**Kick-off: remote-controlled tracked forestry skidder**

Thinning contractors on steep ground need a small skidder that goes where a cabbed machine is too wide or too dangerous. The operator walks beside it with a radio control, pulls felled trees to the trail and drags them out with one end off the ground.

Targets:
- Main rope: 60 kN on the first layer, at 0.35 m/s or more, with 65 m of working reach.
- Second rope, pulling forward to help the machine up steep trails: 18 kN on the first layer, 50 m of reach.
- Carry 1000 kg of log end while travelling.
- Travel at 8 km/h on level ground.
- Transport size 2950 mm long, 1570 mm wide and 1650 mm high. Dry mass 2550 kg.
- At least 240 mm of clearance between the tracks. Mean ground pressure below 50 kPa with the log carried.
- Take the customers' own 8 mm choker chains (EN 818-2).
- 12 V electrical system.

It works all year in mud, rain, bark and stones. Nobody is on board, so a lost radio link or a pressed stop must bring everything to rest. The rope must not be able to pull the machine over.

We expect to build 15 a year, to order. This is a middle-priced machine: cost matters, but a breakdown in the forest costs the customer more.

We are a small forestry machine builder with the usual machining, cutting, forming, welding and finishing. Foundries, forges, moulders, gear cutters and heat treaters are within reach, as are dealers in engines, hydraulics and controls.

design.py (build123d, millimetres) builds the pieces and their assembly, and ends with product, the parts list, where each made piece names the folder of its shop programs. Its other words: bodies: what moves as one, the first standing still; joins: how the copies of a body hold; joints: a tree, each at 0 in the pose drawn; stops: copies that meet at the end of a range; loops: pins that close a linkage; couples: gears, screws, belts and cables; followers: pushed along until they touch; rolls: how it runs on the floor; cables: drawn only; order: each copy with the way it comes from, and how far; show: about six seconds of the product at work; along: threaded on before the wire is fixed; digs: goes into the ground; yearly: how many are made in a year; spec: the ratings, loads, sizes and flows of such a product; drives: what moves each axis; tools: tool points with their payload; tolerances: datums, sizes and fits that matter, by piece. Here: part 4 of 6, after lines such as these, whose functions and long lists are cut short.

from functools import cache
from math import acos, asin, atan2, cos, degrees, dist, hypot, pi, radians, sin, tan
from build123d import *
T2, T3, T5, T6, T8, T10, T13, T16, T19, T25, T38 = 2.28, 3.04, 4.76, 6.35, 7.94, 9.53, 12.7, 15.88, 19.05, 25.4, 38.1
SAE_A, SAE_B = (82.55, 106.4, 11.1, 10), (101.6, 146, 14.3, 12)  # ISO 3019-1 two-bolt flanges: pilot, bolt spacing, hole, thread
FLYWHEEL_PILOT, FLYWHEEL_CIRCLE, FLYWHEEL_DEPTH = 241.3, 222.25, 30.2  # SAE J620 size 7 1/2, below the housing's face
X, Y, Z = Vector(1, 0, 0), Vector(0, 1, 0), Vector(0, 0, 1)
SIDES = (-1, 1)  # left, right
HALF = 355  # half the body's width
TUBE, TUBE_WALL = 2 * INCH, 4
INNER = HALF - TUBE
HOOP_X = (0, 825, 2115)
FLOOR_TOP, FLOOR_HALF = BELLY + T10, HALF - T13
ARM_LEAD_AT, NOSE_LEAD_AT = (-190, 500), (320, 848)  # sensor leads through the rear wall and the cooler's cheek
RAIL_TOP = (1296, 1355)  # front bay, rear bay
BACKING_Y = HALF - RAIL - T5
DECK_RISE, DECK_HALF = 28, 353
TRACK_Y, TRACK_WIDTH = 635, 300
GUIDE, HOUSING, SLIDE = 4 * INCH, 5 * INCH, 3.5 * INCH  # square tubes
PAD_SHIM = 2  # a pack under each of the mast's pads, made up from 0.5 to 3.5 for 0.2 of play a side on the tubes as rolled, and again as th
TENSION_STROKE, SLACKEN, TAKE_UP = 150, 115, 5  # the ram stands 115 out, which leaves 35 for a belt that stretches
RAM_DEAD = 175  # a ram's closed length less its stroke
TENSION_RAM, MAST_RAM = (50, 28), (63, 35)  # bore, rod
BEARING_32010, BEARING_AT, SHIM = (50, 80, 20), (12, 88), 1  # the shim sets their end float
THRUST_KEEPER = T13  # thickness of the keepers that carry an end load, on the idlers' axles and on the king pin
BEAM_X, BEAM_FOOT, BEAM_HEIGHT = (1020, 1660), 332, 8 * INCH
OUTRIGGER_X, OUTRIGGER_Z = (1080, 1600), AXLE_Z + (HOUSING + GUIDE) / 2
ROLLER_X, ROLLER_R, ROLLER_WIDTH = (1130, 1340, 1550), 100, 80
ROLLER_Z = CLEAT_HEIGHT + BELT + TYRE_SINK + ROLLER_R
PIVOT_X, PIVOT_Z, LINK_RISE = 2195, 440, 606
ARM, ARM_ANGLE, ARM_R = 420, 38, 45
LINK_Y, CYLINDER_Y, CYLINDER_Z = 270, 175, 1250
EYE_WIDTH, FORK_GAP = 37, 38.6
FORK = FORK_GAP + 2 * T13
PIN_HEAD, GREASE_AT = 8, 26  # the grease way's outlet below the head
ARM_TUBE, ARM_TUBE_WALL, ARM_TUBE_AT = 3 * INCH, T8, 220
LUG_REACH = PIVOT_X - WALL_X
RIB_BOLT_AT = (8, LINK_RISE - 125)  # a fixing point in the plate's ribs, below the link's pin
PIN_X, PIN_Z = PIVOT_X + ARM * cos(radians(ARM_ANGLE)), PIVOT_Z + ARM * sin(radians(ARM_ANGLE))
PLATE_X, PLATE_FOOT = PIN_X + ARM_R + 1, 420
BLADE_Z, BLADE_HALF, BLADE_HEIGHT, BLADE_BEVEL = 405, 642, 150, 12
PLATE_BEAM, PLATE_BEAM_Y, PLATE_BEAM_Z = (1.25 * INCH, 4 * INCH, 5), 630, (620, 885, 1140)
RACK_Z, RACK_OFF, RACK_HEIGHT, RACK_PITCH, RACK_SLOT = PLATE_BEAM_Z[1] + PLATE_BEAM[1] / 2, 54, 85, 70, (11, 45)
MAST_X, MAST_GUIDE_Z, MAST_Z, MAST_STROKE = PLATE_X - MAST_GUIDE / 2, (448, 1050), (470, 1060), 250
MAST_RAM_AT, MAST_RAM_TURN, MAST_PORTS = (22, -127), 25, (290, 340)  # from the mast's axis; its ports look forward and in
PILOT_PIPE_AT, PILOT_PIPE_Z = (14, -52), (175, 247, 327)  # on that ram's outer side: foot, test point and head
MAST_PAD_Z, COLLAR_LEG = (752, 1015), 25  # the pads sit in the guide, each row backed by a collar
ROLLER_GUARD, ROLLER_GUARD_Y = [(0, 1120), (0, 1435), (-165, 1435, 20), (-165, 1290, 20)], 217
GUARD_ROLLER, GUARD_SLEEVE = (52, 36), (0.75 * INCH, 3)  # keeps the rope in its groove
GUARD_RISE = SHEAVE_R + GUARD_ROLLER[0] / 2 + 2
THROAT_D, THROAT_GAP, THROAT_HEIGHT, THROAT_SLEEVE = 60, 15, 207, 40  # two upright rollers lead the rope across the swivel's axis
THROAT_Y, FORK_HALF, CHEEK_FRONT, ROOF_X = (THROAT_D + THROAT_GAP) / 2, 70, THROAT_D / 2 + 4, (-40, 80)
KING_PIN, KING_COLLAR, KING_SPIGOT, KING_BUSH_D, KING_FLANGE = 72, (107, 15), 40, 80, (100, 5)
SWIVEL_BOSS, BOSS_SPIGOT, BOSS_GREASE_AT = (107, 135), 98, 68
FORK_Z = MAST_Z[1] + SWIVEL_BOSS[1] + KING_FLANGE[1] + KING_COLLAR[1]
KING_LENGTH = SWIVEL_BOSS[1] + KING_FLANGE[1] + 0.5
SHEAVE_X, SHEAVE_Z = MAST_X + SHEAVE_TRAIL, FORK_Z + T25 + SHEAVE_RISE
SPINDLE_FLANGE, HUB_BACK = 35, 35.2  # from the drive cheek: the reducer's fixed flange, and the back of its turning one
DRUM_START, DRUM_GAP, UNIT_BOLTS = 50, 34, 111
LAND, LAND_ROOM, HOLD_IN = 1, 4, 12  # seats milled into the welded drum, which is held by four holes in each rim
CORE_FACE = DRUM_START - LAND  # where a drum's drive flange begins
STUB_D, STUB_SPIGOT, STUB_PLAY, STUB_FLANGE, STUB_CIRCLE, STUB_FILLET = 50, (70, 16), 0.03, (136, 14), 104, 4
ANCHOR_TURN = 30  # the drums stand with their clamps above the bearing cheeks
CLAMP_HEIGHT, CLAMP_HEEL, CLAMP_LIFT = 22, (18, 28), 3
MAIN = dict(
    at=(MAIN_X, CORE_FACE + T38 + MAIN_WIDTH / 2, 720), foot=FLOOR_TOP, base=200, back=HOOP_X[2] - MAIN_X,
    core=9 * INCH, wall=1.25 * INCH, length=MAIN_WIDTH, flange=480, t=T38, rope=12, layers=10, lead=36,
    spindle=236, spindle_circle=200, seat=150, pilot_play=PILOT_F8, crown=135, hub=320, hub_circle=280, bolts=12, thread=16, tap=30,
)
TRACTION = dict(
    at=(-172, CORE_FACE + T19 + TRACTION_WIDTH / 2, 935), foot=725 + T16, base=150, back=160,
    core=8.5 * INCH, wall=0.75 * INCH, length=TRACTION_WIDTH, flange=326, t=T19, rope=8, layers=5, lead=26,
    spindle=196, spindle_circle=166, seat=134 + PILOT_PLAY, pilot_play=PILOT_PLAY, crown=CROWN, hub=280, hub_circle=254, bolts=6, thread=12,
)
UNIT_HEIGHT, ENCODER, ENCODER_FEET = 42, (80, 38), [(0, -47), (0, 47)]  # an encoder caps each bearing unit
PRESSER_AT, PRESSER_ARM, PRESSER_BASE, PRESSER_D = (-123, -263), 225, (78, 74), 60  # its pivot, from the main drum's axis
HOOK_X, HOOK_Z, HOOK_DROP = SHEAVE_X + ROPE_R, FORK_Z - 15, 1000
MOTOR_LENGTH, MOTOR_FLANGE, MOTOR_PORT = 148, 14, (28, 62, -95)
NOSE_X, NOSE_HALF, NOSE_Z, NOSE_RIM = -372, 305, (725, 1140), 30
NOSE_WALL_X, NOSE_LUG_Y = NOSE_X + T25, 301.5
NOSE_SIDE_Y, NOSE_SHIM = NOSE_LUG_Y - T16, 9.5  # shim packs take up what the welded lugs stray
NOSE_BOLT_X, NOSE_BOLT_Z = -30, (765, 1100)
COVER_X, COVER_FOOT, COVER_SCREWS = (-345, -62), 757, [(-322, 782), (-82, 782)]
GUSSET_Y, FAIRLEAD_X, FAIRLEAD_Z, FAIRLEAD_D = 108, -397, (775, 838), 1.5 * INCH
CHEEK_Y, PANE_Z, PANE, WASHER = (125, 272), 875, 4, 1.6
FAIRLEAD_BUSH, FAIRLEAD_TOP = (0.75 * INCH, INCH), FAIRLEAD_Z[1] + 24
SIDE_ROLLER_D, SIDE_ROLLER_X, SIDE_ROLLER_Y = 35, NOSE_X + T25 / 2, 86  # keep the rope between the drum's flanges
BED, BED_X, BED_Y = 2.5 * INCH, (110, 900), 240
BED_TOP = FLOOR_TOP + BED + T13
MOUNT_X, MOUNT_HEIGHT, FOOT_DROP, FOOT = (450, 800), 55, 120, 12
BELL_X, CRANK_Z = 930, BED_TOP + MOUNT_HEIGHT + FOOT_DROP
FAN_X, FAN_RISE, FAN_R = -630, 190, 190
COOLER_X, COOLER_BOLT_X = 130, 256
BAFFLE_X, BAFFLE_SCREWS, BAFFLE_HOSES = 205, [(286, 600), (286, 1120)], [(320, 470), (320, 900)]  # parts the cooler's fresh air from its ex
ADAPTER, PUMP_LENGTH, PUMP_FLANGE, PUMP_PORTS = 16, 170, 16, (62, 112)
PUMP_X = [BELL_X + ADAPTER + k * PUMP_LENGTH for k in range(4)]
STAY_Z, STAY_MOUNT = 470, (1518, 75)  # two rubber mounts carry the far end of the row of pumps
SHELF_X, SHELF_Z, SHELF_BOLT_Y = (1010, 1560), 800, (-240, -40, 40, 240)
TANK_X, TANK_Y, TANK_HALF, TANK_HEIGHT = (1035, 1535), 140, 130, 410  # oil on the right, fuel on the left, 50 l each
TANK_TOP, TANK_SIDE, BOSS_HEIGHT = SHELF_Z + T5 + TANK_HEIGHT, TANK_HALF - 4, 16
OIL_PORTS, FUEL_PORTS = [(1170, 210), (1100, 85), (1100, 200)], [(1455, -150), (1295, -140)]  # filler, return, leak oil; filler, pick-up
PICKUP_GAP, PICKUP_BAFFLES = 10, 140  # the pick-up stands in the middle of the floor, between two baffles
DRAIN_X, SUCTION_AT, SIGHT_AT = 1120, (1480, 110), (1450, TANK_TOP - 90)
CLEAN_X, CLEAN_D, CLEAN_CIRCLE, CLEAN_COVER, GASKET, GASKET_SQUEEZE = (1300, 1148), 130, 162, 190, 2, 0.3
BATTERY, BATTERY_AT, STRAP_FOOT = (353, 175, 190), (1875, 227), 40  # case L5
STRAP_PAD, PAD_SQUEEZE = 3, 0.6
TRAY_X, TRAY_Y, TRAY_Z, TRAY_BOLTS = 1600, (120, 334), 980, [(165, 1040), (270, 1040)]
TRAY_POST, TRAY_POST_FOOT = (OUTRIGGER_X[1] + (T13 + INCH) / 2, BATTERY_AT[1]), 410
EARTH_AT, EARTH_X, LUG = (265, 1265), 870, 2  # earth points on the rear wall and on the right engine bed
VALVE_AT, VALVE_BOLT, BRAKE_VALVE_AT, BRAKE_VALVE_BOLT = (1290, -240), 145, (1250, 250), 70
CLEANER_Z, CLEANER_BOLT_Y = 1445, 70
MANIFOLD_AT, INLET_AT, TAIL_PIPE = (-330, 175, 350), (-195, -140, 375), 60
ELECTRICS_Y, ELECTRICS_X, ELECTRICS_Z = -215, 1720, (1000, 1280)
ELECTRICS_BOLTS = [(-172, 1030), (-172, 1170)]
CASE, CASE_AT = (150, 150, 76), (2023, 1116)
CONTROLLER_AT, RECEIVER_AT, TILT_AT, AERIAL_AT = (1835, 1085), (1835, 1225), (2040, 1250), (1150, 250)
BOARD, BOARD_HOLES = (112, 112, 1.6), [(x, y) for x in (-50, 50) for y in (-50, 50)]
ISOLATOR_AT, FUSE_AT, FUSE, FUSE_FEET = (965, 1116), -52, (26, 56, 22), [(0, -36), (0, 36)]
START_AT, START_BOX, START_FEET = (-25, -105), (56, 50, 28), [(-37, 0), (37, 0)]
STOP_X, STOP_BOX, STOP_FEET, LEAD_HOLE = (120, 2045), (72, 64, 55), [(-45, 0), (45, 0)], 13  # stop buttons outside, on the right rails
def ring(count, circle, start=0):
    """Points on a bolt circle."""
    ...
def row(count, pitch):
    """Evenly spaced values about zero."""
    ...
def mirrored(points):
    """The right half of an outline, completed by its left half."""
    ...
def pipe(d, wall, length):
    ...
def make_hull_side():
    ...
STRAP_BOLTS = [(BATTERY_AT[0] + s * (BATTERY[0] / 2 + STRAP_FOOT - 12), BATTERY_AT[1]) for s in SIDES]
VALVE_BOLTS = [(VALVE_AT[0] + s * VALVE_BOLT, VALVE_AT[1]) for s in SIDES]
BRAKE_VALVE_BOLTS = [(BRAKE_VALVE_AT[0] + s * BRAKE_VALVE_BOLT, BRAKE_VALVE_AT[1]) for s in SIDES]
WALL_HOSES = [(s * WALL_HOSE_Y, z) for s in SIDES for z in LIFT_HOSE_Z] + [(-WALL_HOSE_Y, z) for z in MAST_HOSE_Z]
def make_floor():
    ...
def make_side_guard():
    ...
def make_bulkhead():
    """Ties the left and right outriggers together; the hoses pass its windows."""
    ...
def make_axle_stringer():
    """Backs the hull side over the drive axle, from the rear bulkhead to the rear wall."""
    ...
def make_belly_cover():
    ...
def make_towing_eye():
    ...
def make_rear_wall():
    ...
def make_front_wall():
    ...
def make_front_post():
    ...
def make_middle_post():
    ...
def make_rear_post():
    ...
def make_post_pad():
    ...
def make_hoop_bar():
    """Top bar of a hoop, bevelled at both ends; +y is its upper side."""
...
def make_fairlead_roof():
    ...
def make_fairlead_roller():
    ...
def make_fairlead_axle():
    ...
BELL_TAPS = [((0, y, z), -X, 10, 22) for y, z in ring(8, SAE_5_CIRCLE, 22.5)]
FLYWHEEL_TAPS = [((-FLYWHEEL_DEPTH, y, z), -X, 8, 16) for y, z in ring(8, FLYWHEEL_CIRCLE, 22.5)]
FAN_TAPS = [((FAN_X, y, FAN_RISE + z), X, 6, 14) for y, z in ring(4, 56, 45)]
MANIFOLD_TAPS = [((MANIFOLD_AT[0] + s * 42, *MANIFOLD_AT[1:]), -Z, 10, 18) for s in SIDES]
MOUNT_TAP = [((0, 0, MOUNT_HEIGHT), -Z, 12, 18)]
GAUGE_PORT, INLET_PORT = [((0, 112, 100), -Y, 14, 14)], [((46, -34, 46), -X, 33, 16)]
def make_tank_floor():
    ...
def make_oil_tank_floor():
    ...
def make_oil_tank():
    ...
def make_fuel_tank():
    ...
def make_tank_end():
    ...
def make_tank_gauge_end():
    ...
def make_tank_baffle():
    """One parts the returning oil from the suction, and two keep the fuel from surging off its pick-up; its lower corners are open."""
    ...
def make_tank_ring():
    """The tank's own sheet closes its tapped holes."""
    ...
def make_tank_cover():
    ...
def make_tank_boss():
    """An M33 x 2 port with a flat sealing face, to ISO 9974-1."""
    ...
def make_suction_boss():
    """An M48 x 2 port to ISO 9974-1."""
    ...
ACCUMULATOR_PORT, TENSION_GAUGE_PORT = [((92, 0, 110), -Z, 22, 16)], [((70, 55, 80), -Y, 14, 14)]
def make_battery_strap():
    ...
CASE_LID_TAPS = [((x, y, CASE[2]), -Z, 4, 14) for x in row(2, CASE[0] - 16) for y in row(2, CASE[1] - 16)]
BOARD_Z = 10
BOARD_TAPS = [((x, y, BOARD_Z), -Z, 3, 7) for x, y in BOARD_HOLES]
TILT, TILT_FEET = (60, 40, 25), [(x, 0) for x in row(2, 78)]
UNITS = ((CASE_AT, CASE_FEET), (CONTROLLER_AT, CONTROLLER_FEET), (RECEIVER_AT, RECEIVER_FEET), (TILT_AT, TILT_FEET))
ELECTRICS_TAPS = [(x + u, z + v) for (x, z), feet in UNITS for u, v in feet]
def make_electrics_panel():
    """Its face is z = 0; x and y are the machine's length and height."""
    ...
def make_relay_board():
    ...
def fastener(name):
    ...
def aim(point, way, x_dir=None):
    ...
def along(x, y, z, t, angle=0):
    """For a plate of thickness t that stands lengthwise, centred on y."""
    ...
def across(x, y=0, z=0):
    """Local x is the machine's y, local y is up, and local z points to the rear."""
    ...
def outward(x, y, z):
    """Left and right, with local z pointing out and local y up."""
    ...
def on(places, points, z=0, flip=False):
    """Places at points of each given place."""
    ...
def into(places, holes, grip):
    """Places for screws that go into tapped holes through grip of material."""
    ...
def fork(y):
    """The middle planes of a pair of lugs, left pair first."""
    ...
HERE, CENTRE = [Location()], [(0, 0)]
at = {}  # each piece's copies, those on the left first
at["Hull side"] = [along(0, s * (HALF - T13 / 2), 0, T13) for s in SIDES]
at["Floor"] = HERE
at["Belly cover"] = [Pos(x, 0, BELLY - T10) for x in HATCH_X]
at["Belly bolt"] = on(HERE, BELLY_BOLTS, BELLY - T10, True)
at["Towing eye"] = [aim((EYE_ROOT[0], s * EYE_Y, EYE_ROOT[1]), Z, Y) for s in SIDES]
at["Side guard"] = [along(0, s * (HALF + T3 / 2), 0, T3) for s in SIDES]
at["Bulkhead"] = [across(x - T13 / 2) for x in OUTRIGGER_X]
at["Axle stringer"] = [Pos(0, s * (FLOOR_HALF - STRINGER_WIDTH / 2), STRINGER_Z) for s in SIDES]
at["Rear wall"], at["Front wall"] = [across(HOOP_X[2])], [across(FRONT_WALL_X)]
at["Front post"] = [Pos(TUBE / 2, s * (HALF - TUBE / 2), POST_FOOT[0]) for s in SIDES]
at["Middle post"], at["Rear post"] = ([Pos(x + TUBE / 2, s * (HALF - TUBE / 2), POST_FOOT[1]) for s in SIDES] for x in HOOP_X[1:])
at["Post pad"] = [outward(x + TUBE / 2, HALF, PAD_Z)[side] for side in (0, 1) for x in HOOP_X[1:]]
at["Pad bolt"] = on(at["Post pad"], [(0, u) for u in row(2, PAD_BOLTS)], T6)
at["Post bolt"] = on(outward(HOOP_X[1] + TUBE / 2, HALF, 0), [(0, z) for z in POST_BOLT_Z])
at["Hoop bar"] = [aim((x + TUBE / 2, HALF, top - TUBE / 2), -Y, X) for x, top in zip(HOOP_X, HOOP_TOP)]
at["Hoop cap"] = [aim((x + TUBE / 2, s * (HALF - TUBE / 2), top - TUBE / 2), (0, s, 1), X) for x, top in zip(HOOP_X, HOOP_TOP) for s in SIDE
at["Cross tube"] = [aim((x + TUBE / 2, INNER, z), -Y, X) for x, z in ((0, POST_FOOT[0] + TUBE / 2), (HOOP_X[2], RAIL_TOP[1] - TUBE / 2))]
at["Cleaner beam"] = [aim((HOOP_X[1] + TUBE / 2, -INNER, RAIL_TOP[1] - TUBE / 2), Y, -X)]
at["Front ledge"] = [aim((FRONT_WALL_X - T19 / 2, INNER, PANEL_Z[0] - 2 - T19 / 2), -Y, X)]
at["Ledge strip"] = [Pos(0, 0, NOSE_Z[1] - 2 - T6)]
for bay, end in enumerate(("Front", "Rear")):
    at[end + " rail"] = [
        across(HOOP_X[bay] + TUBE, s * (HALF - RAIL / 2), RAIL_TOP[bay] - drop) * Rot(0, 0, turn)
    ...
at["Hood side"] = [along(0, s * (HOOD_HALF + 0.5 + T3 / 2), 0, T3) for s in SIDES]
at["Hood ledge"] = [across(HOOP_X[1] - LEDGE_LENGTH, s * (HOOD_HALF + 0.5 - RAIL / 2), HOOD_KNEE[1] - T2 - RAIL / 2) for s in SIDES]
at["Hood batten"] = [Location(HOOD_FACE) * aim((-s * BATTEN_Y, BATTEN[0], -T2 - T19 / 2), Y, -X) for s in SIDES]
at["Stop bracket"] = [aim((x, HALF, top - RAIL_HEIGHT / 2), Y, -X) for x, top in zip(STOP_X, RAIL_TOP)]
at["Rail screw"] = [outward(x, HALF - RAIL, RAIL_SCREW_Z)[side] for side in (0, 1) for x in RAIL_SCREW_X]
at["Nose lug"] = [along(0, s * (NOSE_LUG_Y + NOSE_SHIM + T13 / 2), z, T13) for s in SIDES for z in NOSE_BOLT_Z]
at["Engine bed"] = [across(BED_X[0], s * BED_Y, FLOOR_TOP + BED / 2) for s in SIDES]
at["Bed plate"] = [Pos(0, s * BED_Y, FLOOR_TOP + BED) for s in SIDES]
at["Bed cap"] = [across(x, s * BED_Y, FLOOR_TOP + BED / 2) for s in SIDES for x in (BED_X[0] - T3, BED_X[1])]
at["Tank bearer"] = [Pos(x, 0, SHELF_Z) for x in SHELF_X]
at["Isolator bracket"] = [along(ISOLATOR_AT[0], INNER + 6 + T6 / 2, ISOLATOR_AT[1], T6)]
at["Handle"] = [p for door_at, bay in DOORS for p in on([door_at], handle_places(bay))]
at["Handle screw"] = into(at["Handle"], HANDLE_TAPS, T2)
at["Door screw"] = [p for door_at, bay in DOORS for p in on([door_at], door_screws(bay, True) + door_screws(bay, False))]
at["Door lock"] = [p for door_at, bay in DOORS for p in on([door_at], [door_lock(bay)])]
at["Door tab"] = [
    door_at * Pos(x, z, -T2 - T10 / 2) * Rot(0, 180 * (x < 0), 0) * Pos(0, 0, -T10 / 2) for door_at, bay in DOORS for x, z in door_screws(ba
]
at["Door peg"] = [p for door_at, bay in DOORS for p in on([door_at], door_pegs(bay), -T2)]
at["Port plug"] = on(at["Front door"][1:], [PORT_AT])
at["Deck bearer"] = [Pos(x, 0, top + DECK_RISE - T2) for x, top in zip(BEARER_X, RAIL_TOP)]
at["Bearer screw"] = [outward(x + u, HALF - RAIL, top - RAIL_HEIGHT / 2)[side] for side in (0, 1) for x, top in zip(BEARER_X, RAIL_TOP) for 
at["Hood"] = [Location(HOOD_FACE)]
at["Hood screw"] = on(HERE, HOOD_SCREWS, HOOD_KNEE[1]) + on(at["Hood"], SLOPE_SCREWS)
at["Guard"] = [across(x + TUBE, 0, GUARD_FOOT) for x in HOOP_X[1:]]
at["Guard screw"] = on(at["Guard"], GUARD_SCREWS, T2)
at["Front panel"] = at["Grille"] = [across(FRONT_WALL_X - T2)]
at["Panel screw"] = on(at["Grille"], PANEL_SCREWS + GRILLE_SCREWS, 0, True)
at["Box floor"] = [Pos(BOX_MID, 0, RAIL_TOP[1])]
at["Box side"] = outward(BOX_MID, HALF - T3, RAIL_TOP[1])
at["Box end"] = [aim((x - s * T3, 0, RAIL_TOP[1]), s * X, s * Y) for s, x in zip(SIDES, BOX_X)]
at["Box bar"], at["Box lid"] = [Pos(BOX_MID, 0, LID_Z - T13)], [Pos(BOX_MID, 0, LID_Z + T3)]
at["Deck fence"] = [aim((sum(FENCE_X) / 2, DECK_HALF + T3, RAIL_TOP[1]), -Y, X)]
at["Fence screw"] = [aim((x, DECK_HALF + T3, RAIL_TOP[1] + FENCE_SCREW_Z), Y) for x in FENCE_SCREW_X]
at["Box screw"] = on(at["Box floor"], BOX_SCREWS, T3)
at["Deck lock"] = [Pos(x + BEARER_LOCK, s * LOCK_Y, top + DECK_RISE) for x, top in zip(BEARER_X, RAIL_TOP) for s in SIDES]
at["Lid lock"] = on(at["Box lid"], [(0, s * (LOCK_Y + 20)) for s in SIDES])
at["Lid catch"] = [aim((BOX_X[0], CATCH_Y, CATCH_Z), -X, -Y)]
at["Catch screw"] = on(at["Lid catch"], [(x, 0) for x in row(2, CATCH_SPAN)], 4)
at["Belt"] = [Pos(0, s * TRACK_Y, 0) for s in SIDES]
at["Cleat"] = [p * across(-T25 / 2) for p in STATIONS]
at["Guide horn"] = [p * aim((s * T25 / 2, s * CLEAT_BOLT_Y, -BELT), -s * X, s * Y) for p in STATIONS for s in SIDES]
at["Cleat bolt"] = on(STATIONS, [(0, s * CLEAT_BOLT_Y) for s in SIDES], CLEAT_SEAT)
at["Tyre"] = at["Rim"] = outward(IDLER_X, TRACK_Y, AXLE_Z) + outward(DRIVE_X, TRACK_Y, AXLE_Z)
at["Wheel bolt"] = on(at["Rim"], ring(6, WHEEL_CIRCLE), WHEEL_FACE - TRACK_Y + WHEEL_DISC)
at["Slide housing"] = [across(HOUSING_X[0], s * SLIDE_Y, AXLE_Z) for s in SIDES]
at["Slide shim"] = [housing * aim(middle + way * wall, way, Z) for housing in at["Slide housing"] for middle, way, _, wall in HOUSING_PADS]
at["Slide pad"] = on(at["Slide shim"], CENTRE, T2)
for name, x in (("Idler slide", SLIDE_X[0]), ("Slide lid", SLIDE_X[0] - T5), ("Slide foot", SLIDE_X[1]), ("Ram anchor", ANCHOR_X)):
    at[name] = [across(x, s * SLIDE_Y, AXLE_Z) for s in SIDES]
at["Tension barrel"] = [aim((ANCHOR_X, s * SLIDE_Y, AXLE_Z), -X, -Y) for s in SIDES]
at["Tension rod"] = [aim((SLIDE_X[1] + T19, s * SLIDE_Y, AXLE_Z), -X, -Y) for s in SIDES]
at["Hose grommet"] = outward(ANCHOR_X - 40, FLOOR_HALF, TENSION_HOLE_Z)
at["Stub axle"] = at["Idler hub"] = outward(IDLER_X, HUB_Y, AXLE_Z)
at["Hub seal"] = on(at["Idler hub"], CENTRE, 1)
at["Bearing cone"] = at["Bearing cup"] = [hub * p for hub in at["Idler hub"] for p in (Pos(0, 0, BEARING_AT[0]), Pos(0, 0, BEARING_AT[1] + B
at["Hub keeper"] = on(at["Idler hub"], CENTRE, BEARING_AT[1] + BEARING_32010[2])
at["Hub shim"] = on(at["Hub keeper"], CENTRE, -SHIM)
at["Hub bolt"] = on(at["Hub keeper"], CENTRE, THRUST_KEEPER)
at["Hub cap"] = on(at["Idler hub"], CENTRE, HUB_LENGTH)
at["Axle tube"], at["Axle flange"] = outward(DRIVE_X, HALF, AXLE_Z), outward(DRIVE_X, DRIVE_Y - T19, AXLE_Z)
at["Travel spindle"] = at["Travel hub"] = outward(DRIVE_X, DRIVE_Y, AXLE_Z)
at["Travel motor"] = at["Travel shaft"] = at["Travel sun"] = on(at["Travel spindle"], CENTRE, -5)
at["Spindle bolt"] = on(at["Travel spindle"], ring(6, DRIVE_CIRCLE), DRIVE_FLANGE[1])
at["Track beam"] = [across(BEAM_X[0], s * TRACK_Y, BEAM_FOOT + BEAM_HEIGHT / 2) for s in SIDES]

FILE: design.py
at["Beam cap"] = [across(x, s * TRACK_Y, BEAM_FOOT + BEAM_HEIGHT / 2) for s in SIDES for x in (BEAM_X[0] - T5, BEAM_X[1])]
at["Outrigger"] = [outward(x, HALF, OUTRIGGER_Z)[side] for side in (0, 1) for x in OUTRIGGER_X]
at["Roller hanger"] = [along(0, s * TRACK_Y + u, 0, T10) for s in SIDES for u in row(2, GUIDE + T10)]
at["Track roller"] = at["Roller sleeve"] = [outward(x, TRACK_Y, ROLLER_Z)[side] for side in (0, 1) for x in ROLLER_X]
at["Roller bolt"] = on(at["Track roller"], CENTRE, GUIDE / 2 + T10)
at["Roller nut"] = on(at["Track roller"], CENTRE, -GUIDE / 2 - T10, True)

# butt plate
ARMS = Pos(PIVOT_X, 0, PIVOT_Z) * Rot(0, -ARM_ANGLE, 0)
LINKS = [Pos(PIVOT_X, s * LINK_Y, PIVOT_Z + LINK_RISE) * Rot(0, -ARM_ANGLE, 0) for s in SIDES]
ROD_PIN = (ARMS * Pos(ARM_TUBE_AT, 0, ARM_TUBE / 2 + LUG_REACH)).position
CYLINDER_SPAN = ROD_PIN - Vector(PIVOT_X, 0, CYLINDER_Z)
CYLINDER_WAY, LIFT_CLOSED = CYLINDER_SPAN.normalized(), CYLINDER_SPAN.length
at["Pivot rib"] = [along(PIVOT_X, y, PIVOT_Z, T13) for y in fork(LINK_Y)]
at["Plate rib"] = [aim((PIN_X, y - T13 / 2, PIN_Z), Y, -X) for y in fork(LINK_Y)]
at["Rib bolt"] = outward(PIN_X - RIB_BOLT_AT[0], LINK_Y + FORK / 2, PIN_Z + RIB_BOLT_AT[1])
at["Cylinder lug"] = [along(PIVOT_X, y, CYLINDER_Z, T13) for y in fork(CYLINDER_Y)] + [along(ROD_PIN.X, y, ROD_PIN.Z, T13, ARM_ANGLE + 90) for y in fork(CYLINDER_Y)]
at["Lift arm"] = [ARMS * along(0, s * LINK_Y, 0, T25) for s in SIDES]
at["Arm tube"] = [ARMS * aim((ARM_TUBE_AT, LINK_Y - T25 / 2, 0), -Y, X)]
at["Arm sensor"] = [at["Arm tube"][0] * Location(ARM_SENSOR)]
at["Arm sensor screw"] = on(at["Arm sensor"], TILT_FEET, 4)
at["Arm bush"] = [arm * Pos(x, 0, T25 / 2) for arm in at["Lift arm"] for x in (0, ARM)]
at["Link rod"] = [link * across(ARM / 2) for link in LINKS]
at["Rod end"] = [link * along(x, 0, 0, 0, angle) for link in LINKS for x, angle in ((0, 0), (ARM, 180))]
at["Lift barrel"] = [aim((PIVOT_X, s * CYLINDER_Y, CYLINDER_Z), CYLINDER_WAY, Y.cross(CYLINDER_WAY)) for s in SIDES]
at["Lift rod"] = [aim(ROD_PIN + Y * s * CYLINDER_Y, CYLINDER_WAY, Y.cross(CYLINDER_WAY)) for s in SIDES]
at["Butt plate"], at["Blade"] = [across(PLATE_X, 0, PLATE_FOOT)], [aim((PLATE_X + T13 + T19, 0, BLADE_Z), -X, -Y)]
at["Plate beam"] = [aim((PLATE_X + T13 + PLATE_BEAM[0] / 2, PLATE_BEAM_Y, z), -Y, X) for z in PLATE_BEAM_Z]
at["Plate beam cap"] = [beam * Pos(0, 0, z) for beam in at["Plate beam"] for z in (-T3, 2 * PLATE_BEAM_Y)]
at["Roller guard"] = [along(PLATE_X, s * ROLLER_GUARD_Y, 0, T10) for s in SIDES]
at["Chain rack"] = [across(PLATE_X + T13 + RACK_OFF, 0, RACK_Z)]
at["Rack gusset"] = [along(PLATE_X + T13, y, RACK_Z, T10) for y in row(4, 2 * RACK_PITCH)]
at["Mast guide"], at["Mast"], at["Mast head"] = ([Pos(MAST_X, 0, z)] for z in (MAST_GUIDE_Z[0], *MAST_Z))
RAM_SEAT_Z = MAST_Z[1] - RAM_DEAD - MAST_STROKE
at["Ram seat"] = [Pos(MAST_X, 0, RAM_SEAT_Z - T38)]
at["Guide shoe"], at["Guide collar"] = [at["Mast guide"][0] * Location(SHOE)], [Pos(MAST_X, 0, z - T38 / 2) for z in MAST_PAD_Z]
at["Mast shim"] = [at["Mast guide"][0] * aim(mouth + way * wall, way) for mouth, way, _, wall in GUIDE_SEATS]
at["Mast pad"] = on(at["Mast shim"], CENTRE, PAD_SHIM)
at["Mast barrel"], at["Mast rod"] = ([Pos(MAST_X, 0, z) * Pos(*MAST_RAM_AT)] for z in (RAM_SEAT_Z, MAST_Z[1]))
at["Pilot pipe"] = on(at["Mast barrel"], [PILOT_PIPE_AT])
at["Ram bolt"], at["Mast bolt"] = into(at["Tension barrel"], RAM_BASE, T19), into(at["Mast barrel"], RAM_BASE, T38)
at["Wall grommet"], at["Sensor grommet"] = on(at["Rear wall"], WALL_HOSES), on(at["Rear wall"], [ARM_LEAD_AT])
at["Fork base"] = [Pos(MAST_X, 0, FORK_Z)]
at["Fork cheek"] = [along(MAST_X, y, FORK_Z + T25, T13) for y in row(2, FORK_GAP + T13)]
at["Fork web"] = [across(MAST_X + CHEEK_FRONT, y, FORK_Z + T25) for y in (-FORK_HALF, FORK / 2)]
at["Fork roof"] = on(at["Fork base"], CENTRE, T25 + THROAT_HEIGHT)
at["Throat sleeve"], at["Throat roller"] = (on(at["Fork base"], THROAT_BOLTS, z) for z in (T25, T25 + 1))
at["Throat bolt"] = on(at["Fork roof"], THROAT_BOLTS, T13)
at["Sheave"] = at["Sheave bearing"] = at["Sheave race"] = [along(SHEAVE_X, 0, SHEAVE_Z, 0)]
at["Swivel boss"], at["King pin"] = [aim((MAST_X, 0, MAST_Z[1]), Z, Y)], [aim((MAST_X, 0, FORK_Z - KING_COLLAR[1]), -Z, X)]
at["King bush"], at["King sleeve"] = on(at["Swivel boss"], CENTRE, SWIVEL_BOSS[1], True), on(at["Swivel boss"], CENTRE, EYE_WIDTH / 2)
at["King keeper"] = on(at["King pin"], CENTRE, KING_LENGTH)
at["King bolt"] = on(at["King keeper"], CENTRE, THRUST_KEEPER)
at["Guard sleeve"] = [aim((SHEAVE_X, -FORK_GAP / 2, SHEAVE_Z + GUARD_RISE), Y)]
at["Guard roller"] = on(at["Guard sleeve"], CENTRE, (FORK_GAP - GUARD_ROLLER[1]) / 2)
at["Rope guard bolt"] = [aim((SHEAVE_X, -FORK / 2, SHEAVE_Z + GUARD_RISE), -Y)]
at["Rope guard nut"] = [aim((SHEAVE_X, FORK / 2, SHEAVE_Z + GUARD_RISE), Y)]
at["Big pin"] = [*outward(PIVOT_X, LINK_Y - FORK / 2, PIVOT_Z), *outward(PIN_X, LINK_Y - FORK / 2, PIN_Z)]
at["Sheave pin"] = [aim((SHEAVE_X, FORK / 2, SHEAVE_Z), -Y)]
at["Small pin"] = [
    *outward(PIVOT_X, LINK_Y - FORK / 2, PIVOT_Z + LINK_RISE), *outward(PIN_X, LINK_Y - FORK / 2, PIN_Z + LINK_RISE),
    *outward(PIVOT_X, CYLINDER_Y - FORK / 2, CYLINDER_Z), *outward(ROD_PIN.X, CYLINDER_Y - FORK / 2, ROD_PIN.Z),
]
at["Pin keeper"] = on(at["Big pin"] + at["Sheave pin"] + at["Small pin"], CENTRE, FORK)
at["Grease nipple"] = on(at["Big pin"] + at["Sheave pin"], CENTRE, -PIN_HEAD, True) + into(at["Swivel boss"], [BOSS_GREASE], 0)
at["Pin bolt"] = on(at["Pin keeper"], CENTRE, T6)
at["Hook"] = [along(HOOK_X, 0, HOOK_Z, 0)]

# winches
WINCHES = {"Main": MAIN, "Traction": TRACTION}
for name, winch in WINCHES.items():
    axis, core, t = [aim(winch["at"], -Y, X)], CORE_FACE + winch["t"], winch["t"]
    end = core + winch["length"]
    layout = {
        "drive cheek": -T16, "motor": WINCH_PAD, "shaft": WINCH_PAD, "sun": WINCH_PAD, "spindle": 0, "hub": 0,
        "core": core, "rope": core, "end flange": end, "bearing cheek": end + t + DRUM_GAP,
    }
    at.update({f"{name} {piece}": on(axis, CENTRE, z) for piece, z in layout.items()})
    at[f"{name} drive flange"] = on(axis, CENTRE, core, True)
    for piece in ("end flange", "rope"):
        at[f"{name} {piece}"][0] *= Rot(0, 0, ANCHOR_TURN)
    seats = [at[f"{name} end flange"][0] * seat for seat in clamp_seats(winch)]
    at[f"{name} clamp"] = [seat * along(0, 0, 0, T25) for seat in seats]
    at.setdefault("Clamp bolt", []).extend(on(seats, CENTRE, CLAMP_HEIGHT))
    at.setdefault("Drum stub", []).extend(on(at[f"{name} end flange"], CENTRE, t - LAND))
at["Stub bolt"], at["Drum magnet"] = on(at["Drum stub"], STUB_BOLTS, STUB_FLANGE[1]), on(at["Drum stub"], CENTRE, STUB_END)
at["Presser base"] = at["Presser arm"] = [at["Main bearing cheek"][0] * Pos(*PRESSER_AT) * Rot(0, 0, presser_angle(coil_radius(MAIN))) * Rot(180, 0, 0)]
at["Presser roller"] = on(at["Presser arm"], [(PRESSER_ARM, 0)], PRESSER_BASE[1] + 8.3)
at["Presser bolt"] = into(at["Presser base"], RAM_BASE, T16)
at["Bearing housing"] = at["Bearing insert"] = on(at["Main bearing cheek"] + at["Traction bearing cheek"], CENTRE, T16)
at["Housing bolt"] = on(at["Bearing housing"], UNIT_HOLES, 16)
at["Drum encoder"] = on(at["Bearing housing"], CENTRE, UNIT_HEIGHT)
at["Encoder screw"] = into(at["Bearing housing"], ENCODER_TAPS, 4)
MOUNT_BOLTS = {"Main": ("Main drum bolt with thread lock", "Main cheek bolt with thread lock"), "Traction": ("Drum bolt", "Cheek bolt")}
for name, (drum_bolt, cheek_bolt) in MOUNT_BOLTS.items():
    at[drum_bolt] = on(at[f"{name} hub"], drum_bolts(WINCHES[name]), HUB_BACK, True)
    at[cheek_bolt] = into(at[f"{name} spindle"], spindle_taps(WINCHES[name]), T16)
at["Spindle dowel"] = on(at["Main drive cheek"], DOWELS, 0, True)
at["Motor screw"] = into(at["Travel motor"] + at["Main motor"] + at["Traction motor"], motor_pad(0), MOTOR_FLANGE)

# nose box
at["Nose frame"], at["Nose wall"], at["Nose floor"], at["Nose cover"] = [across(NOSE_X)], [across(NOSE_WALL_X)], [Pos(0, 0, NOSE_Z[0])], HERE
at["Nose side"] = [along(0, s * (NOSE_SIDE_Y + T16 / 2), 0, T16) for s in SIDES]
at["Nose shim"] = [outward(NOSE_BOLT_X, NOSE_LUG_Y, z)[side] for side in (0, 1) for z in NOSE_BOLT_Z]
at["Nose bolt"] = on(at["Nose shim"], CENTRE, NOSE_SHIM + T13)
at["Nose cheek"] = [aim((NOSE_WALL_X, 0, 0), -X, -Y), across(NOSE_WALL_X - T2)]
at["Nose pane"] = [across(NOSE_X - PANE)]
at["Cheek screw"] = on([across(NOSE_WALL_X - T2)], [(s * y, z) for s in SIDES for y, z in CHEEK_SCREWS], 0, True)
at["Pane screw"] = on(at["Nose pane"], PANE_SCREWS, -WASHER, True)
at["Pane washer"] = on(at["Nose pane"], PANE_SCREWS, 0, True)
at["Cover screw"] = [outward(x, NOSE_LUG_Y + T2, z)[side] for side in (0, 1) for x, z in COVER_SCREWS]
at["Fairlead gusset"] = [along(0, s * (GUSSET_Y + T10 / 2), 0, T10) for s in SIDES]
at["Fairlead sill"], at["Fairlead roof"] = [Pos(0, 0, NOSE_OPEN[0] - T6)], [Pos(0, 0, FAIRLEAD_TOP)]
at["Fairlead roller"] = at["Fairlead axle"] = [aim((FAIRLEAD_X, 0, z), Y) for z in FAIRLEAD_Z]
at["Fairlead bush"] = [p * Rot(turn, 0, 0) * Pos(0, 0, GUSSET_Y - 1 - FAIRLEAD_BUSH[1]) for p in at["Fairlead roller"] for turn in (180, 0)]
at["Side sleeve"], at["Side roller"], at["Side roller bolt"] = (
    [Pos(SIDE_ROLLER_X, s * SIDE_ROLLER_Y, z) for s in SIDES] for z in (NOSE_OPEN[0], NOSE_OPEN[0] + 1, FAIRLEAD_TOP + T6)
)
at["Fairlead bolt"] = [outward(FAIRLEAD_X, GUSSET_Y + T10, z)[side] for side in (0, 1) for z in FAIRLEAD_Z]
ELBOW_Z = TRACTION["at"][2] + MOTOR_PORT[1]
at["Hose elbow"] = on(HERE, ELBOW_AT, ELBOW_Z)
at["Drain elbow"] = [Pos((at["Traction motor"][0] * Pos(DRAIN_PORT[0][0])).position)]

# engine bay
at["Engine"] = [Pos(BELL_X, 0, CRANK_Z)]
at["Engine mount"] = [Pos(x, s * BED_Y, BED_TOP) for s in SIDES for x in MOUNT_X]
at["Mount bolt"] = into(at["Engine mount"], MOUNT_TAP, FOOT)
at["Fan"] = [aim((BELL_X + FAN_X, 0, CRANK_Z + FAN_RISE), -X, Y)]
at["Fan screw"] = into(at["Engine"], FAN_TAPS, 5)
at["Cooler"] = [Pos(COOLER_X, 0, BED_TOP)]
at["Cooler bolt"] = [Pos(COOLER_BOLT_X, s * BED_Y, BED_TOP + 8) for s in SIDES]
at["Cooler cheek"] = [aim((BAFFLE_X + T5, 0, 0), -X, -Y), across(BAFFLE_X)]
at["Cooler sill"], at["Cooler shield"] = [across(BAFFLE_X)], [across(BAFFLE_X + T5)]
at["Shield screw"], at["Cheek grommet"] = on(at["Cooler shield"], mirrored(BAFFLE_SCREWS), T2), on(at["Cooler cheek"][:1], BAFFLE_HOSES)
at["Silencer"] = [at["Engine"][0] * Pos(*MANIFOLD_AT)]
at["Silencer bolt"] = into(at["Engine"], MANIFOLD_TAPS, 10)
at["Air cleaner"] = [Pos(HOOP_X[1], 0, RAIL_TOP[1] - TUBE / 2)]
at["Cleaner bolt"] = [at["Air cleaner"][0] * aim((-5, s * CLEANER_BOLT_Y, 0), -X) for s in SIDES]
at["Coupling"], at["Pump adapter"] = [across(BELL_X - FLYWHEEL_DEPTH, 0, CRANK_Z)], [across(BELL_X, 0, CRANK_Z)]
at["Coupling bolt"], at["Bell bolt"] = into(at["Engine"], FLYWHEEL_TAPS, 8), into(at["Engine"], BELL_TAPS, ADAPTER)
PUMPS = [across(x, 0, CRANK_Z) for x in PUMP_X]
at["Travel pump"], at["Winch pump"], at["Gear pump"] = PUMPS[:2], PUMPS[2:3], PUMPS[3:]
at["Pump bolt"], at["Gear pump bolt"] = on(PUMPS[:3], ring(2, SAE_B[1]), PUMP_FLANGE), on(PUMPS[3:], ring(2, SAE_A[1]), PUMP_FLANGE + T6)
at["Pump stay"], at["Stay shelf"] = [Pos(0, 0, STAY_Z)], [Pos(0, 0, STAY_Z - MOUNT_HEIGHT - T13)]
at["Stay mount"] = [Pos(STAY_MOUNT[0], s * STAY_MOUNT[1], STAY_Z - MOUNT_HEIGHT) for s in SIDES]
at["Stay bolt"] = into(at["Stay mount"], MOUNT_TAP, T6)
at["Suction elbow"] = [at["Gear pump"][0] * aim(INLET_PORT[0][0], X, -Z)]
at["Tank floor"] = at["Oil tank floor"] = [Pos(0, 0, SHELF_Z)]
at["Oil tank"], at["Fuel tank"] = ([Pos(TANK_X[0], y, TANK_TOP)] for y in (TANK_Y, -TANK_Y))
*at["Tank end"], gauge_end = [along(0, y + s * (TANK_SIDE - T3 / 2), TANK_TOP, T3) for y in (-TANK_Y, TANK_Y) for s in SIDES]
at["Tank gauge end"] = [gauge_end]
at["Tank baffle"] = [across(CLEAN_X[0], TANK_Y, SHELF_Z + T5), *(across(FUEL_PORTS[1][0] + u, -TANK_Y, SHELF_Z + T5) for u in row(2, PICKUP_BAFFLES))]
at["Tank ring"] = [Pos(x, y, TANK_TOP) for x, y in zip(CLEAN_X, (TANK_Y, -TANK_Y))]
at["Tank gasket"], at["Tank cover"] = on(at["Tank ring"], CENTRE, T13), on(at["Tank ring"], CENTRE, T13 + GASKET - GASKET_SQUEEZE)
at["Clean-out bolt"] = on(at["Tank cover"], ring(6, CLEAN_CIRCLE), T5)

at["Tank boss"] = [
    *on(HERE, OIL_PORTS + FUEL_PORTS, TANK_TOP), *on(HERE, [(DRAIN_X, TANK_Y), (DRAIN_X, -TANK_Y)], SHELF_Z, True), aim((SIGHT_AT[0], TANK_Y + TANK_SIDE, SIGHT_AT[1]), Y),
]
at["Suction boss"] = on(HERE, [SUCTION_AT], SHELF_Z, True)
at["Strainer"] = on(at["Suction boss"], CENTRE, BOSS_HEIGHT)
FITTINGS = on(at["Tank boss"], CENTRE, BOSS_HEIGHT)
at["Filler cap"], at["Oil filter"], at["Leak oil union"] = FITTINGS[:4:3], FITTINGS[1:2], FITTINGS[2:3]
at["Fuel sender"], at["Drain cock"], at["Sight glass"] = FITTINGS[4:5], FITTINGS[5:7], FITTINGS[7:]
at["Tank bolt"] = on(HERE, [(x, y) for x in SHELF_X for y in SHELF_BOLT_Y], SHELF_Z + T5)
at["Valve block"], at["Brake valve"] = [Pos(*VALVE_AT, FLOOR_TOP)], [Pos(*BRAKE_VALVE_AT, FLOOR_TOP)]
at["Accumulator"] = [at["Valve block"][0] * Pos(*ACCUMULATOR_PORT[0][0])]
at["Pressure sensor"] = into(at["Winch pump"], GAUGE_PORT, 0) + into(at["Valve block"], TENSION_GAUGE_PORT, 0)
at["Valve bolt"] = on(HERE, VALVE_BOLTS + BRAKE_VALVE_BOLTS, FLOOR_TOP + 8)

# electrics
at["Battery tray"], at["Tray post"], at["Tray screw"] = [Pos(0, 0, TRAY_Z)], [Pos(*TRAY_POST, TRAY_POST_FOOT)], [Pos(*TRAY_POST, TRAY_Z + T6)]
at["Battery"] = at["Battery strap"] = [Pos(*BATTERY_AT, TRAY_Z + T6)]
at["Battery stop"] = [at["Battery"][0] * across(10 - BATTERY[0] / 2, s * (BATTERY[1] + T13 + 0.6) / 2, T13 / 2) for s in SIDES]
at["Strap pad"] = on(at["Battery"], CENTRE, BATTERY[2] - PAD_SQUEEZE)
at["Tray bolt"] = [aim((HOOP_X[2] - T6, y, z), -X) for y, z in TRAY_BOLTS]
at["Strap screw"] = on(HERE, STRAP_BOLTS, TRAY_Z + T6 + T3)
at["Earth lug"] = [aim((HOOP_X[2], *EARTH_AT), -X, -Y), Pos(EARTH_X, BED_Y, BED_TOP)]
at["Earth bolt"] = on(at["Earth lug"], CENTRE, LUG)
at["Fuse holder"] = [aim((ISOLATOR_AT[0] + FUSE_AT, INNER + 6 + T6, ISOLATOR_AT[1]), Y, -X)]
at["Start relays"] = [aim((ISOLATOR_AT[0] + START_AT[0], INNER + 6 + T6, ISOLATOR_AT[1] + START_AT[1]), Y, -X)]
at["Fuse screw"] = on(at["Fuse holder"], FUSE_FEET, 4) + on(at["Start relays"], START_FEET, 4)
at["Stop box"] = on(at["Stop bracket"], CENTRE, T5)
at["Lead grommet"] = on(at["Stop bracket"], CENTRE, BACKING_Y - HALF) + on(at["Cooler cheek"][:1], [NOSE_LEAD_AT])
at["Stop box screw"] = on(at["Stop box"], STOP_FEET, 4)
at["Aerial"] = [Pos(*AERIAL_AT, RAIL_TOP[1] + DECK_RISE)]
at["Aerial nut"] = on(at["Aerial"], CENTRE, -T2, True)
at["Isolator"] = [aim((ISOLATOR_AT[0], INNER + 6, ISOLATOR_AT[1]), Y, -X)]
at["Isolator screw"] = on(at["Isolator"], [(0, s * 30) for s in SIDES], -5, True)
at["Electrics panel"] = [aim((0, ELECTRICS_Y, 0), -Y, X)]
at["Panel bolt"] = [aim((HOOP_X[2] - T5, y, z), -X) for y, z in ELECTRICS_BOLTS]
at["Relay case"], at["Controller"], at["Receiver"], at["Tilt sensor"] = (on(at["Electrics panel"], [p]) for p, _ in UNITS)
at["Unit screw"] = on(at["Electrics panel"], ELECTRICS_TAPS, 4)
at["Relay board"] = on(at["Relay case"], CENTRE, BOARD_Z)
at["Board screw"] = into(at["Relay case"], BOARD_TAPS, BOARD[2])
at["Relay lid"] = at["Stop button"] = on(at["Relay case"], CENTRE, CASE[2])
at["Button nut"] = on(at["Relay lid"], CENTRE, 0, True)
at["Lid screw"] = into(at["Relay case"], CASE_LID_TAPS, 4)

# rivet nuts in tubes and thin sheet, each under its screw
for name, screw, grip in (
    ("Guard nut", "Guard screw", T2), ("Pad nut", "Pad bolt", T6), ("Post nut", "Post bolt", 0), ("Box nut", "Box screw", T3), ("Cleaner nut", "Cleaner bolt", 5),
    ("Bearer nut", "Bearer screw", T5), ("Deck nut", "Deck lock", T2), ("Fence nut", "Fence screw", T3),
):
    at[name] = on(at[screw], CENTRE, -grip)


def copies(name, piece):
    return [place * piece for place in at[name]]


# Bolts from M10 up are grade 10.9. Screws and studs go into metal with medium thread-locking compound
SCREWS = {
    "Belly bolt": "ISO4017 M8x20", "Handle screw": "ISO7380 M6x16", "Door screw": "ISO7380 M6x12", "Bearer screw": "ISO7380 M8x20",
    "Hood screw": "ISO7380 M6x12", "Guard screw": "ISO7380 M6x16", "Panel screw": "ISO7380 M6x10", "Box screw": "ISO7380 M6x16",
    "Cleat bolt": "ISO4017 M10x35", "Hub bolt": "ISO4017 M12x30", "Spindle bolt": "ISO4017 M16x35",
    "Roller bolt": "ISO4017 M20x150", "Roller nut": "ISO7040 M20", "Ram bolt": "ISO4017 M16x45", "Rope guard bolt": "ISO4017 M12x80",
    "Rope guard nut": "ISO7040 M12", "Pin bolt": "ISO4017 M12x25", "King bolt": "ISO4017 M12x30", "Housing bolt": "ISO4017 M12x30",
    "Drum bolt": "ISO4017 M12x30", "Cheek bolt": "ISO4017 M12x35", "Motor screw": "ISO4762 M10x30", "Nose bolt": "ISO4017 M16x40",
    "Cheek screw": "ISO7380 M6x10", "Pane screw": "ISO7380 M6x16", "Cover screw": "ISO7380 M6x12", "Fairlead bolt": "ISO4017 M10x25",
    "Mount bolt": "ISO4017 M12x25", "Fan screw": "ISO4762 M6x16", "Cooler bolt": "ISO4017 M12x20", "Silencer bolt": "ISO4017 M10x25",
    "Cleaner bolt": "ISO4017 M8x20", "Coupling bolt": "ISO4017 M8x20", "Bell bolt": "ISO4017 M10x30", "Pump bolt": "ISO4762 M12x30",
    "Tank bolt": "ISO4017 M10x20", "Pad bolt": "ISO4017 M10x25", "Post bolt": "ISO4017 M10x20", "Valve bolt": "ISO4017 M8x16",
    "Strap screw": "ISO7380 M6x10", "Tray bolt": "ISO4017 M10x20", "Earth bolt": "ISO4017 M10x12", "Fuse screw": "ISO4762 M4x10",
    "Isolator screw": "ISO4762 M6x12", "Panel bolt": "ISO4017 M8x16", "Unit screw": "ISO4762 M4x10", "Board screw": "ISO4762 M3x8",
    "Fence screw": "ISO4762 M4x12", "Lid screw": "ISO4762 M4x12", "Rail screw": "ISO7380 M8x12", "Catch screw": "ISO4762 M4x8",
    "Mast bolt": "ISO4017 M16x60", "Presser bolt": "ISO4017 M16x40", "Shield screw": "ISO7380 M6x10", "Gear pump bolt": "ISO4762 M10x40",
    "Stay bolt": "ISO4017 M12x20", "Clean-out bolt": "ISO4017 M8x16", "Tray screw": "ISO4017 M10x25", "Stop box screw": "ISO4762 M4x10",
    "Stub bolt": "ISO4017 M12x30", "Clamp bolt": "ISO4017 M10x35", "Encoder screw": "ISO4762 M4x10", "Arm sensor screw": "ISO4762 M4x10", "Rib bolt": "ISO4017 M16x30",
    # The main reducer's bolts are tightened crosswise to 280 N m, and the flanges that they clamp meet bare and dry
    "Main drum bolt with thread lock": "ISO4017 M16x35", "Main cheek bolt with thread lock": "ISO4017 M16x35",
}


def screws(name):
    return copies(name, fastener(SCREWS[name]))


if __name__ == "__main__":
    assembly = Compound(children=[
        *copies("Hull side", make_hull_side()),  # Hull side
        *copies("Floor", make_floor()),  # Floor
        *copies("Belly cover", make_belly_cover()),  # Belly cover
        *copies("Towing eye", make_towing_eye()),  # Towing eye
        *copies("Side guard", make_side_guard()),  # Side guard
        *copies("Bulkhead", make_bulkhead()),  # Bulkhead
        *copies("Axle stringer", make_axle_stringer()),  # Axle stringer
        *copies("Rear wall", make_rear_wall()),  # Rear wall
        *copies("Front wall", make_front_wall()),  # Front wall
        *copies("Front post", make_front_post()),  # Front post
        *copies("Middle post", make_middle_post()),  # Middle post
        *copies("Rear post", make_rear_post()),  # Rear post
        *copies("Post pad", make_post_pad()),  # Post pad
        *copies("Hoop bar", make_hoop_bar()),  # Hoop bar
        *copies("Hoop cap", make_hoop_cap()),  # Hoop cap
        *copies("Cross tube", make_cross_tube()),  # Cross tube
        *copies("Cleaner beam", make_cleaner_beam()),  # Cleaner beam
        *copies("Front ledge", make_front_ledge()),  # Front ledge
        *copies("Ledge strip", make_ledge_strip()),  # Ledge strip
        *copies("Front rail", make_front_rail()),  # Front rail
        *copies("Rear rail", make_rear_rail()),  # Rear rail
        *copies("Front backing", make_front_backing()),  # Front backing
        *copies("Rear backing", make_rear_backing()),  # Rear backing
        *copies("Front stop backing", make_front_stop_backing()),  # Front stop backing
        *copies("Rear stop backing", make_rear_stop_backing()),  # Rear stop backing
        *copies("Stop bracket", make_stop_bracket()),  # Stop bracket
        *copies("Front door head", make_front_door_head()),  # Front door head
        *copies("Rear door head", make_rear_door_head()),  # Rear door head
        *copies("Door tab", make_door_tab()),  # Door tab
        *copies("Hood side", make_hood_side()),  # Hood side
        *copies("Hood ledge", make_hood_ledge()),  # Hood ledge
        *copies("Hood batten", make_hood_batten()),  # Hood batten
        *copies("Nose lug", make_nose_lug()),  # Nose lug
        *copies("Engine bed", make_engine_bed()),  # Engine bed
        *copies("Bed plate", make_bed_plate()),  # Bed plate
        *copies("Bed cap", make_bed_cap()),  # Bed cap
        *copies("Cooler cheek", make_cooler_cheek()),  # Cooler cheek
        *copies("Cooler sill", make_cooler_sill()),  # Cooler sill
        *copies("Stay shelf", make_stay_shelf()),  # Stay shelf
        *copies("Tray post", make_tray_post()),  # Tray post
        *copies("Battery stop", make_battery_stop()),  # Battery stop
        *copies("Isolator bracket", make_isolator_bracket()),  # Isolator bracket
        *copies("Tank bearer", make_tank_bearer()),  # Tank bearer
        *copies("Deck bearer", make_deck_bearer()),  # Deck bearer
        *copies("Electrics panel", make_electrics_panel()),  # Electrics panel
        *copies("Battery tray", make_battery_tray()),  # Battery tray
        *copies("Battery strap", make_battery_strap()),  # Battery strap
        *copies("Pump stay", make_pump_stay()),  # Pump stay
        *copies("Front door", make_front_door()),  # Front door
        *copies("Rear door", make_rear_door()),  # Rear door
        *copies("Front deck", make_front_deck()),  # Front deck
        *copies("Rear deck", make_rear_deck()),  # Rear deck
        *copies("Hood", make_hood()),  # Hood
        *copies("Guard", make_guard()),  # Guard
        *copies("Front panel", make_front_panel()),  # Front panel
        *copies("Nose cheek", make_nose_cheek()),  # Nose cheek
        *copies("Nose cover", make_nose_cover()),  # Nose cover
        *copies("Grille", make_grille()),  # Grille
        *copies("Cooler shield", make_cooler_shield()),  # Cooler shield
        *copies("Box floor", make_box_floor()),  # Box floor
        *copies("Box side", make_box_side()),  # Box side
        *copies("Box end", make_box_end()),  # Box end
        *copies("Box bar", make_box_bar()),  # Box bar
        *copies("Box lid", make_box_lid()),  # Box lid
        *copies("Deck fence", make_deck_fence()),  # Deck fence
        *copies("Cleat", make_cleat()),  # Cleat
        *copies("Guide horn", make_guide_horn()),  # Guide horn
        *copies("Slide housing", make_slide_housing()),  # Slide housing
        *copies("Slide pad", make_slide_pad()),  # Slide pad
        *copies("Slide shim", make_slide_shim()),  # Slide shim
        *copies("Idler slide", make_idler_slide()),  # Idler slide

        *copies("Slide lid", make_slide_lid()),  # Slide lid
        *copies("Slide foot", make_slide_foot()),  # Slide foot
        *copies("Ram anchor", make_ram_anchor()),  # Ram anchor
        *copies("Stub axle", make_stub_axle()),  # Stub axle
        *copies("Idler hub", make_idler_hub()),  # Idler hub
        *copies("Hub cap", make_hub_cap()),  # Hub cap
        *copies("Hub keeper", make_hub_keeper()),  # Hub keeper
        *copies("Pin keeper", make_keeper()),  # Pin keeper
        *copies("King keeper", make_king_keeper()),  # King keeper
        *copies("Guard sleeve", make_guard_sleeve()),  # Guard sleeve
        *copies("Axle tube", make_axle_tube()),  # Axle tube
        *copies("Axle flange", make_axle_flange()),  # Axle flange
        *copies("Track beam", make_track_beam()),  # Track beam
        *copies("Beam cap", make_beam_cap()),  # Beam cap
        *copies("Outrigger", make_outrigger()),  # Outrigger
        *copies("Roller hanger", make_roller_hanger()),  # Roller hanger
        *copies("Pivot rib", make_pivot_rib()),  # Pivot rib
        *copies("Plate rib", make_plate_rib()),  # Plate rib
        *copies("Cylinder lug", make_cylinder_lug()),  # Cylinder lug
        *copies("Lift arm", make_lift_arm()),  # Lift arm
        *copies("Arm tube", make_arm_tube()),  # Arm tube
        *copies("Butt plate", make_butt_plate()),  # Butt plate
        *copies("Plate beam", make_plate_beam()),  # Plate beam
        *copies("Plate beam cap", make_plate_beam_cap()),  # Plate beam cap
        *copies("Chain rack", make_chain_rack()),  # Chain rack
        *copies("Rack gusset", make_rack_gusset()),  # Rack gusset
        *copies("Roller guard", make_roller_guard()),  # Roller guard
        *copies("Mast guide", make_mast_guide()),  # Mast guide
        *copies("Guide shoe", make_guide_shoe()),  # Guide shoe
        *copies("Guide collar", make_guide_collar()),  # Guide collar
        *copies("Mast", make_mast()),  # Mast
        *copies("Mast pad", make_wear_pad()),  # Mast pad
        *copies("Mast head", make_mast_head()),  # Mast head
        *copies("Swivel boss", make_swivel_boss()),  # Swivel boss
        *copies("Ram seat", make_ram_seat()),  # Ram seat
        *copies("Fork base", make_fork_base()),  # Fork base
        *copies("Fork cheek", make_fork_cheek()),  # Fork cheek
        *copies("Fork web", make_fork_web()),  # Fork web
        *copies("Fork roof", make_fork_roof()),  # Fork roof
        *copies("Blade", make_blade()),  # Blade
        *copies("Link rod", make_link_rod()),  # Link rod
        *copies("Sheave", make_sheave()),  # Sheave
        *copies("Arm bush", make_bush()),  # Arm bush
        *copies("King bush", make_king_bush()),  # King bush
        *copies("King sleeve", make_king_sleeve()),  # King sleeve
        *copies("King pin", make_king_pin()),  # King pin
        *copies("Big pin", make_big_pin()),  # Big pin
        *copies("Small pin", make_small_pin()),  # Small pin
        *copies("Sheave pin", make_sheave_pin()),  # Sheave pin
        *copies("Main drive cheek", make_main_drive_cheek()),  # Main drive cheek
        *copies("Main bearing cheek", make_main_bearing_cheek()),  # Main bearing cheek
        *copies("Main drive flange", make_main_drive_flange()),  # Main drive flange
        *copies("Main end flange", make_main_end_flange()),  # Main end flange
        *copies("Main core", make_main_core()),  # Main core
        *copies("Main clamp", make_main_clamp()),  # Main clamp
        *copies("Traction drive cheek", make_traction_drive_cheek()),  # Traction drive cheek
        *copies("Traction bearing cheek", make_traction_bearing_cheek()),  # Traction bearing cheek
        *copies("Traction drive flange", make_traction_drive_flange()),  # Traction drive flange
        *copies("Traction end flange", make_traction_end_flange()),  # Traction end flange
        *copies("Traction core", make_traction_core()),  # Traction core
        *copies("Traction clamp", make_traction_clamp()),  # Traction clamp
        *copies("Drum stub", make_drum_stub()),  # Drum stub
        *copies("Nose frame", make_nose_frame()),  # Nose frame
        *copies("Nose floor", make_nose_floor()),  # Nose floor
        *copies("Nose side", make_nose_side()),  # Nose side
        *copies("Nose wall", make_nose_wall()),  # Nose wall
        *copies("Fairlead gusset", make_fairlead_gusset()),  # Fairlead gusset
        *copies("Fairlead sill", make_fairlead_sill()),  # Fairlead sill
        *copies("Fairlead roof", make_fairlead_roof()),  # Fairlead roof
        *copies("Fairlead roller", make_fairlead_roller()),  # Fairlead roller
        *copies("Fairlead axle", make_fairlead_axle()),  # Fairlead axle
        *copies("Nose pane", make_nose_pane()),  # Nose pane
        *copies("Tank floor", make_tank_floor()),  # Tank floor
        *copies("Oil tank floor", make_oil_tank_floor()),  # Oil tank floor
        *copies("Oil tank", make_oil_tank()),  # Oil tank
        *copies("Fuel tank", make_fuel_tank()),  # Fuel tank
        *copies("Tank end", make_tank_end()),  # Tank end
        *copies("Tank gauge end", make_tank_gauge_end()),  # Tank gauge end
        *copies("Tank baffle", make_tank_baffle()),  # Tank baffle
        *copies("Tank boss", make_tank_boss()),  # Tank boss
        *copies("Suction boss", make_suction_boss()),  # Suction boss
        *copies("Tank ring", make_tank_ring()),  # Tank ring
        *copies("Tank cover", make_tank_cover()),  # Tank cover
        *copies("Relay board", make_relay_board()),  # Relay board
        *copies("Belt", make_belt()),  # Belt
        *copies("Tyre", make_tyre()),  # Tyre
        *copies("Rim", make_rim()),  # Rim
        *copies("Wheel bolt", make_wheel_bolt()),  # Wheel bolt
        *copies("Track roller", make_track_roller()),  # Track roller
        *copies("Roller sleeve", make_roller_sleeve()),  # Roller sleeve
        *copies("Bearing cone", make_bearing_cone()),  # Bearing cone
        *copies("Bearing cup", make_bearing_cup()),  # Bearing cup
        *copies("Hub seal", make_hub_seal()),  # Hub seal
        *copies("Hub shim", keeper(45, SHIM)),  # Hub shim
        *copies("Mast shim", make_pad_shim()),  # Mast shim
        *copies("Tension barrel", make_tension_barrel()),  # Tension barrel
        *copies("Tension rod", ram_rod(TENSION_RAM, TENSION_STROKE)),  # Tension rod
        *copies("Mast barrel", make_mast_barrel()),  # Mast barrel
        *copies("Pilot pipe", make_pilot_pipe()),  # Pilot pipe
        *copies("Mast rod", ram_rod(MAST_RAM, MAST_STROKE)),  # Mast rod
        *copies("Lift barrel", make_lift_barrel()),  # Lift barrel
        *copies("Lift rod", make_lift_rod()),  # Lift rod
        *copies("Rod end", make_rod_end()),  # Rod end
        *copies("Sheave bearing", make_sheave_bearing()),  # Sheave bearing
        *copies("Sheave race", make_sheave_race()),  # Sheave race
        *copies("Throat roller", guide_roller(THROAT_D, THROAT_SLEEVE + 0.2, THROAT_HEIGHT - 2)),  # Throat roller
        *copies("Throat sleeve", pipe(THROAT_SLEEVE, 9.9, THROAT_HEIGHT)),  # Throat sleeve
        *copies("Throat bolt", fastener("ISO4017 M20x240")),  # Throat bolt
        *copies("Guard roller", guide_roller(GUARD_ROLLER[0], GUARD_SLEEVE[0] + 0.2, GUARD_ROLLER[1])),  # Guard roller
        *copies("Travel motor", motor_case(REAR_PORTS)),  # Travel motor
        *copies("Travel shaft", make_motor_shaft()),  # Travel shaft
        *copies("Travel spindle", make_travel_spindle()),  # Travel spindle
        *copies("Travel sun", make_sun_shaft()),  # Travel sun
        *copies("Travel hub", make_travel_hub()),  # Travel hub
        *copies("Main motor", motor_case(MOTOR_PORTS)),  # Main motor
        *copies("Main shaft", make_motor_shaft()),  # Main shaft
        *copies("Main spindle", make_main_spindle()),  # Main spindle
        *copies("Main sun", make_sun_shaft()),  # Main sun
        *copies("Main hub", winch_hub(MAIN)),  # Main hub
        *copies("Spindle dowel", make_spindle_dowel()),  # Spindle dowel
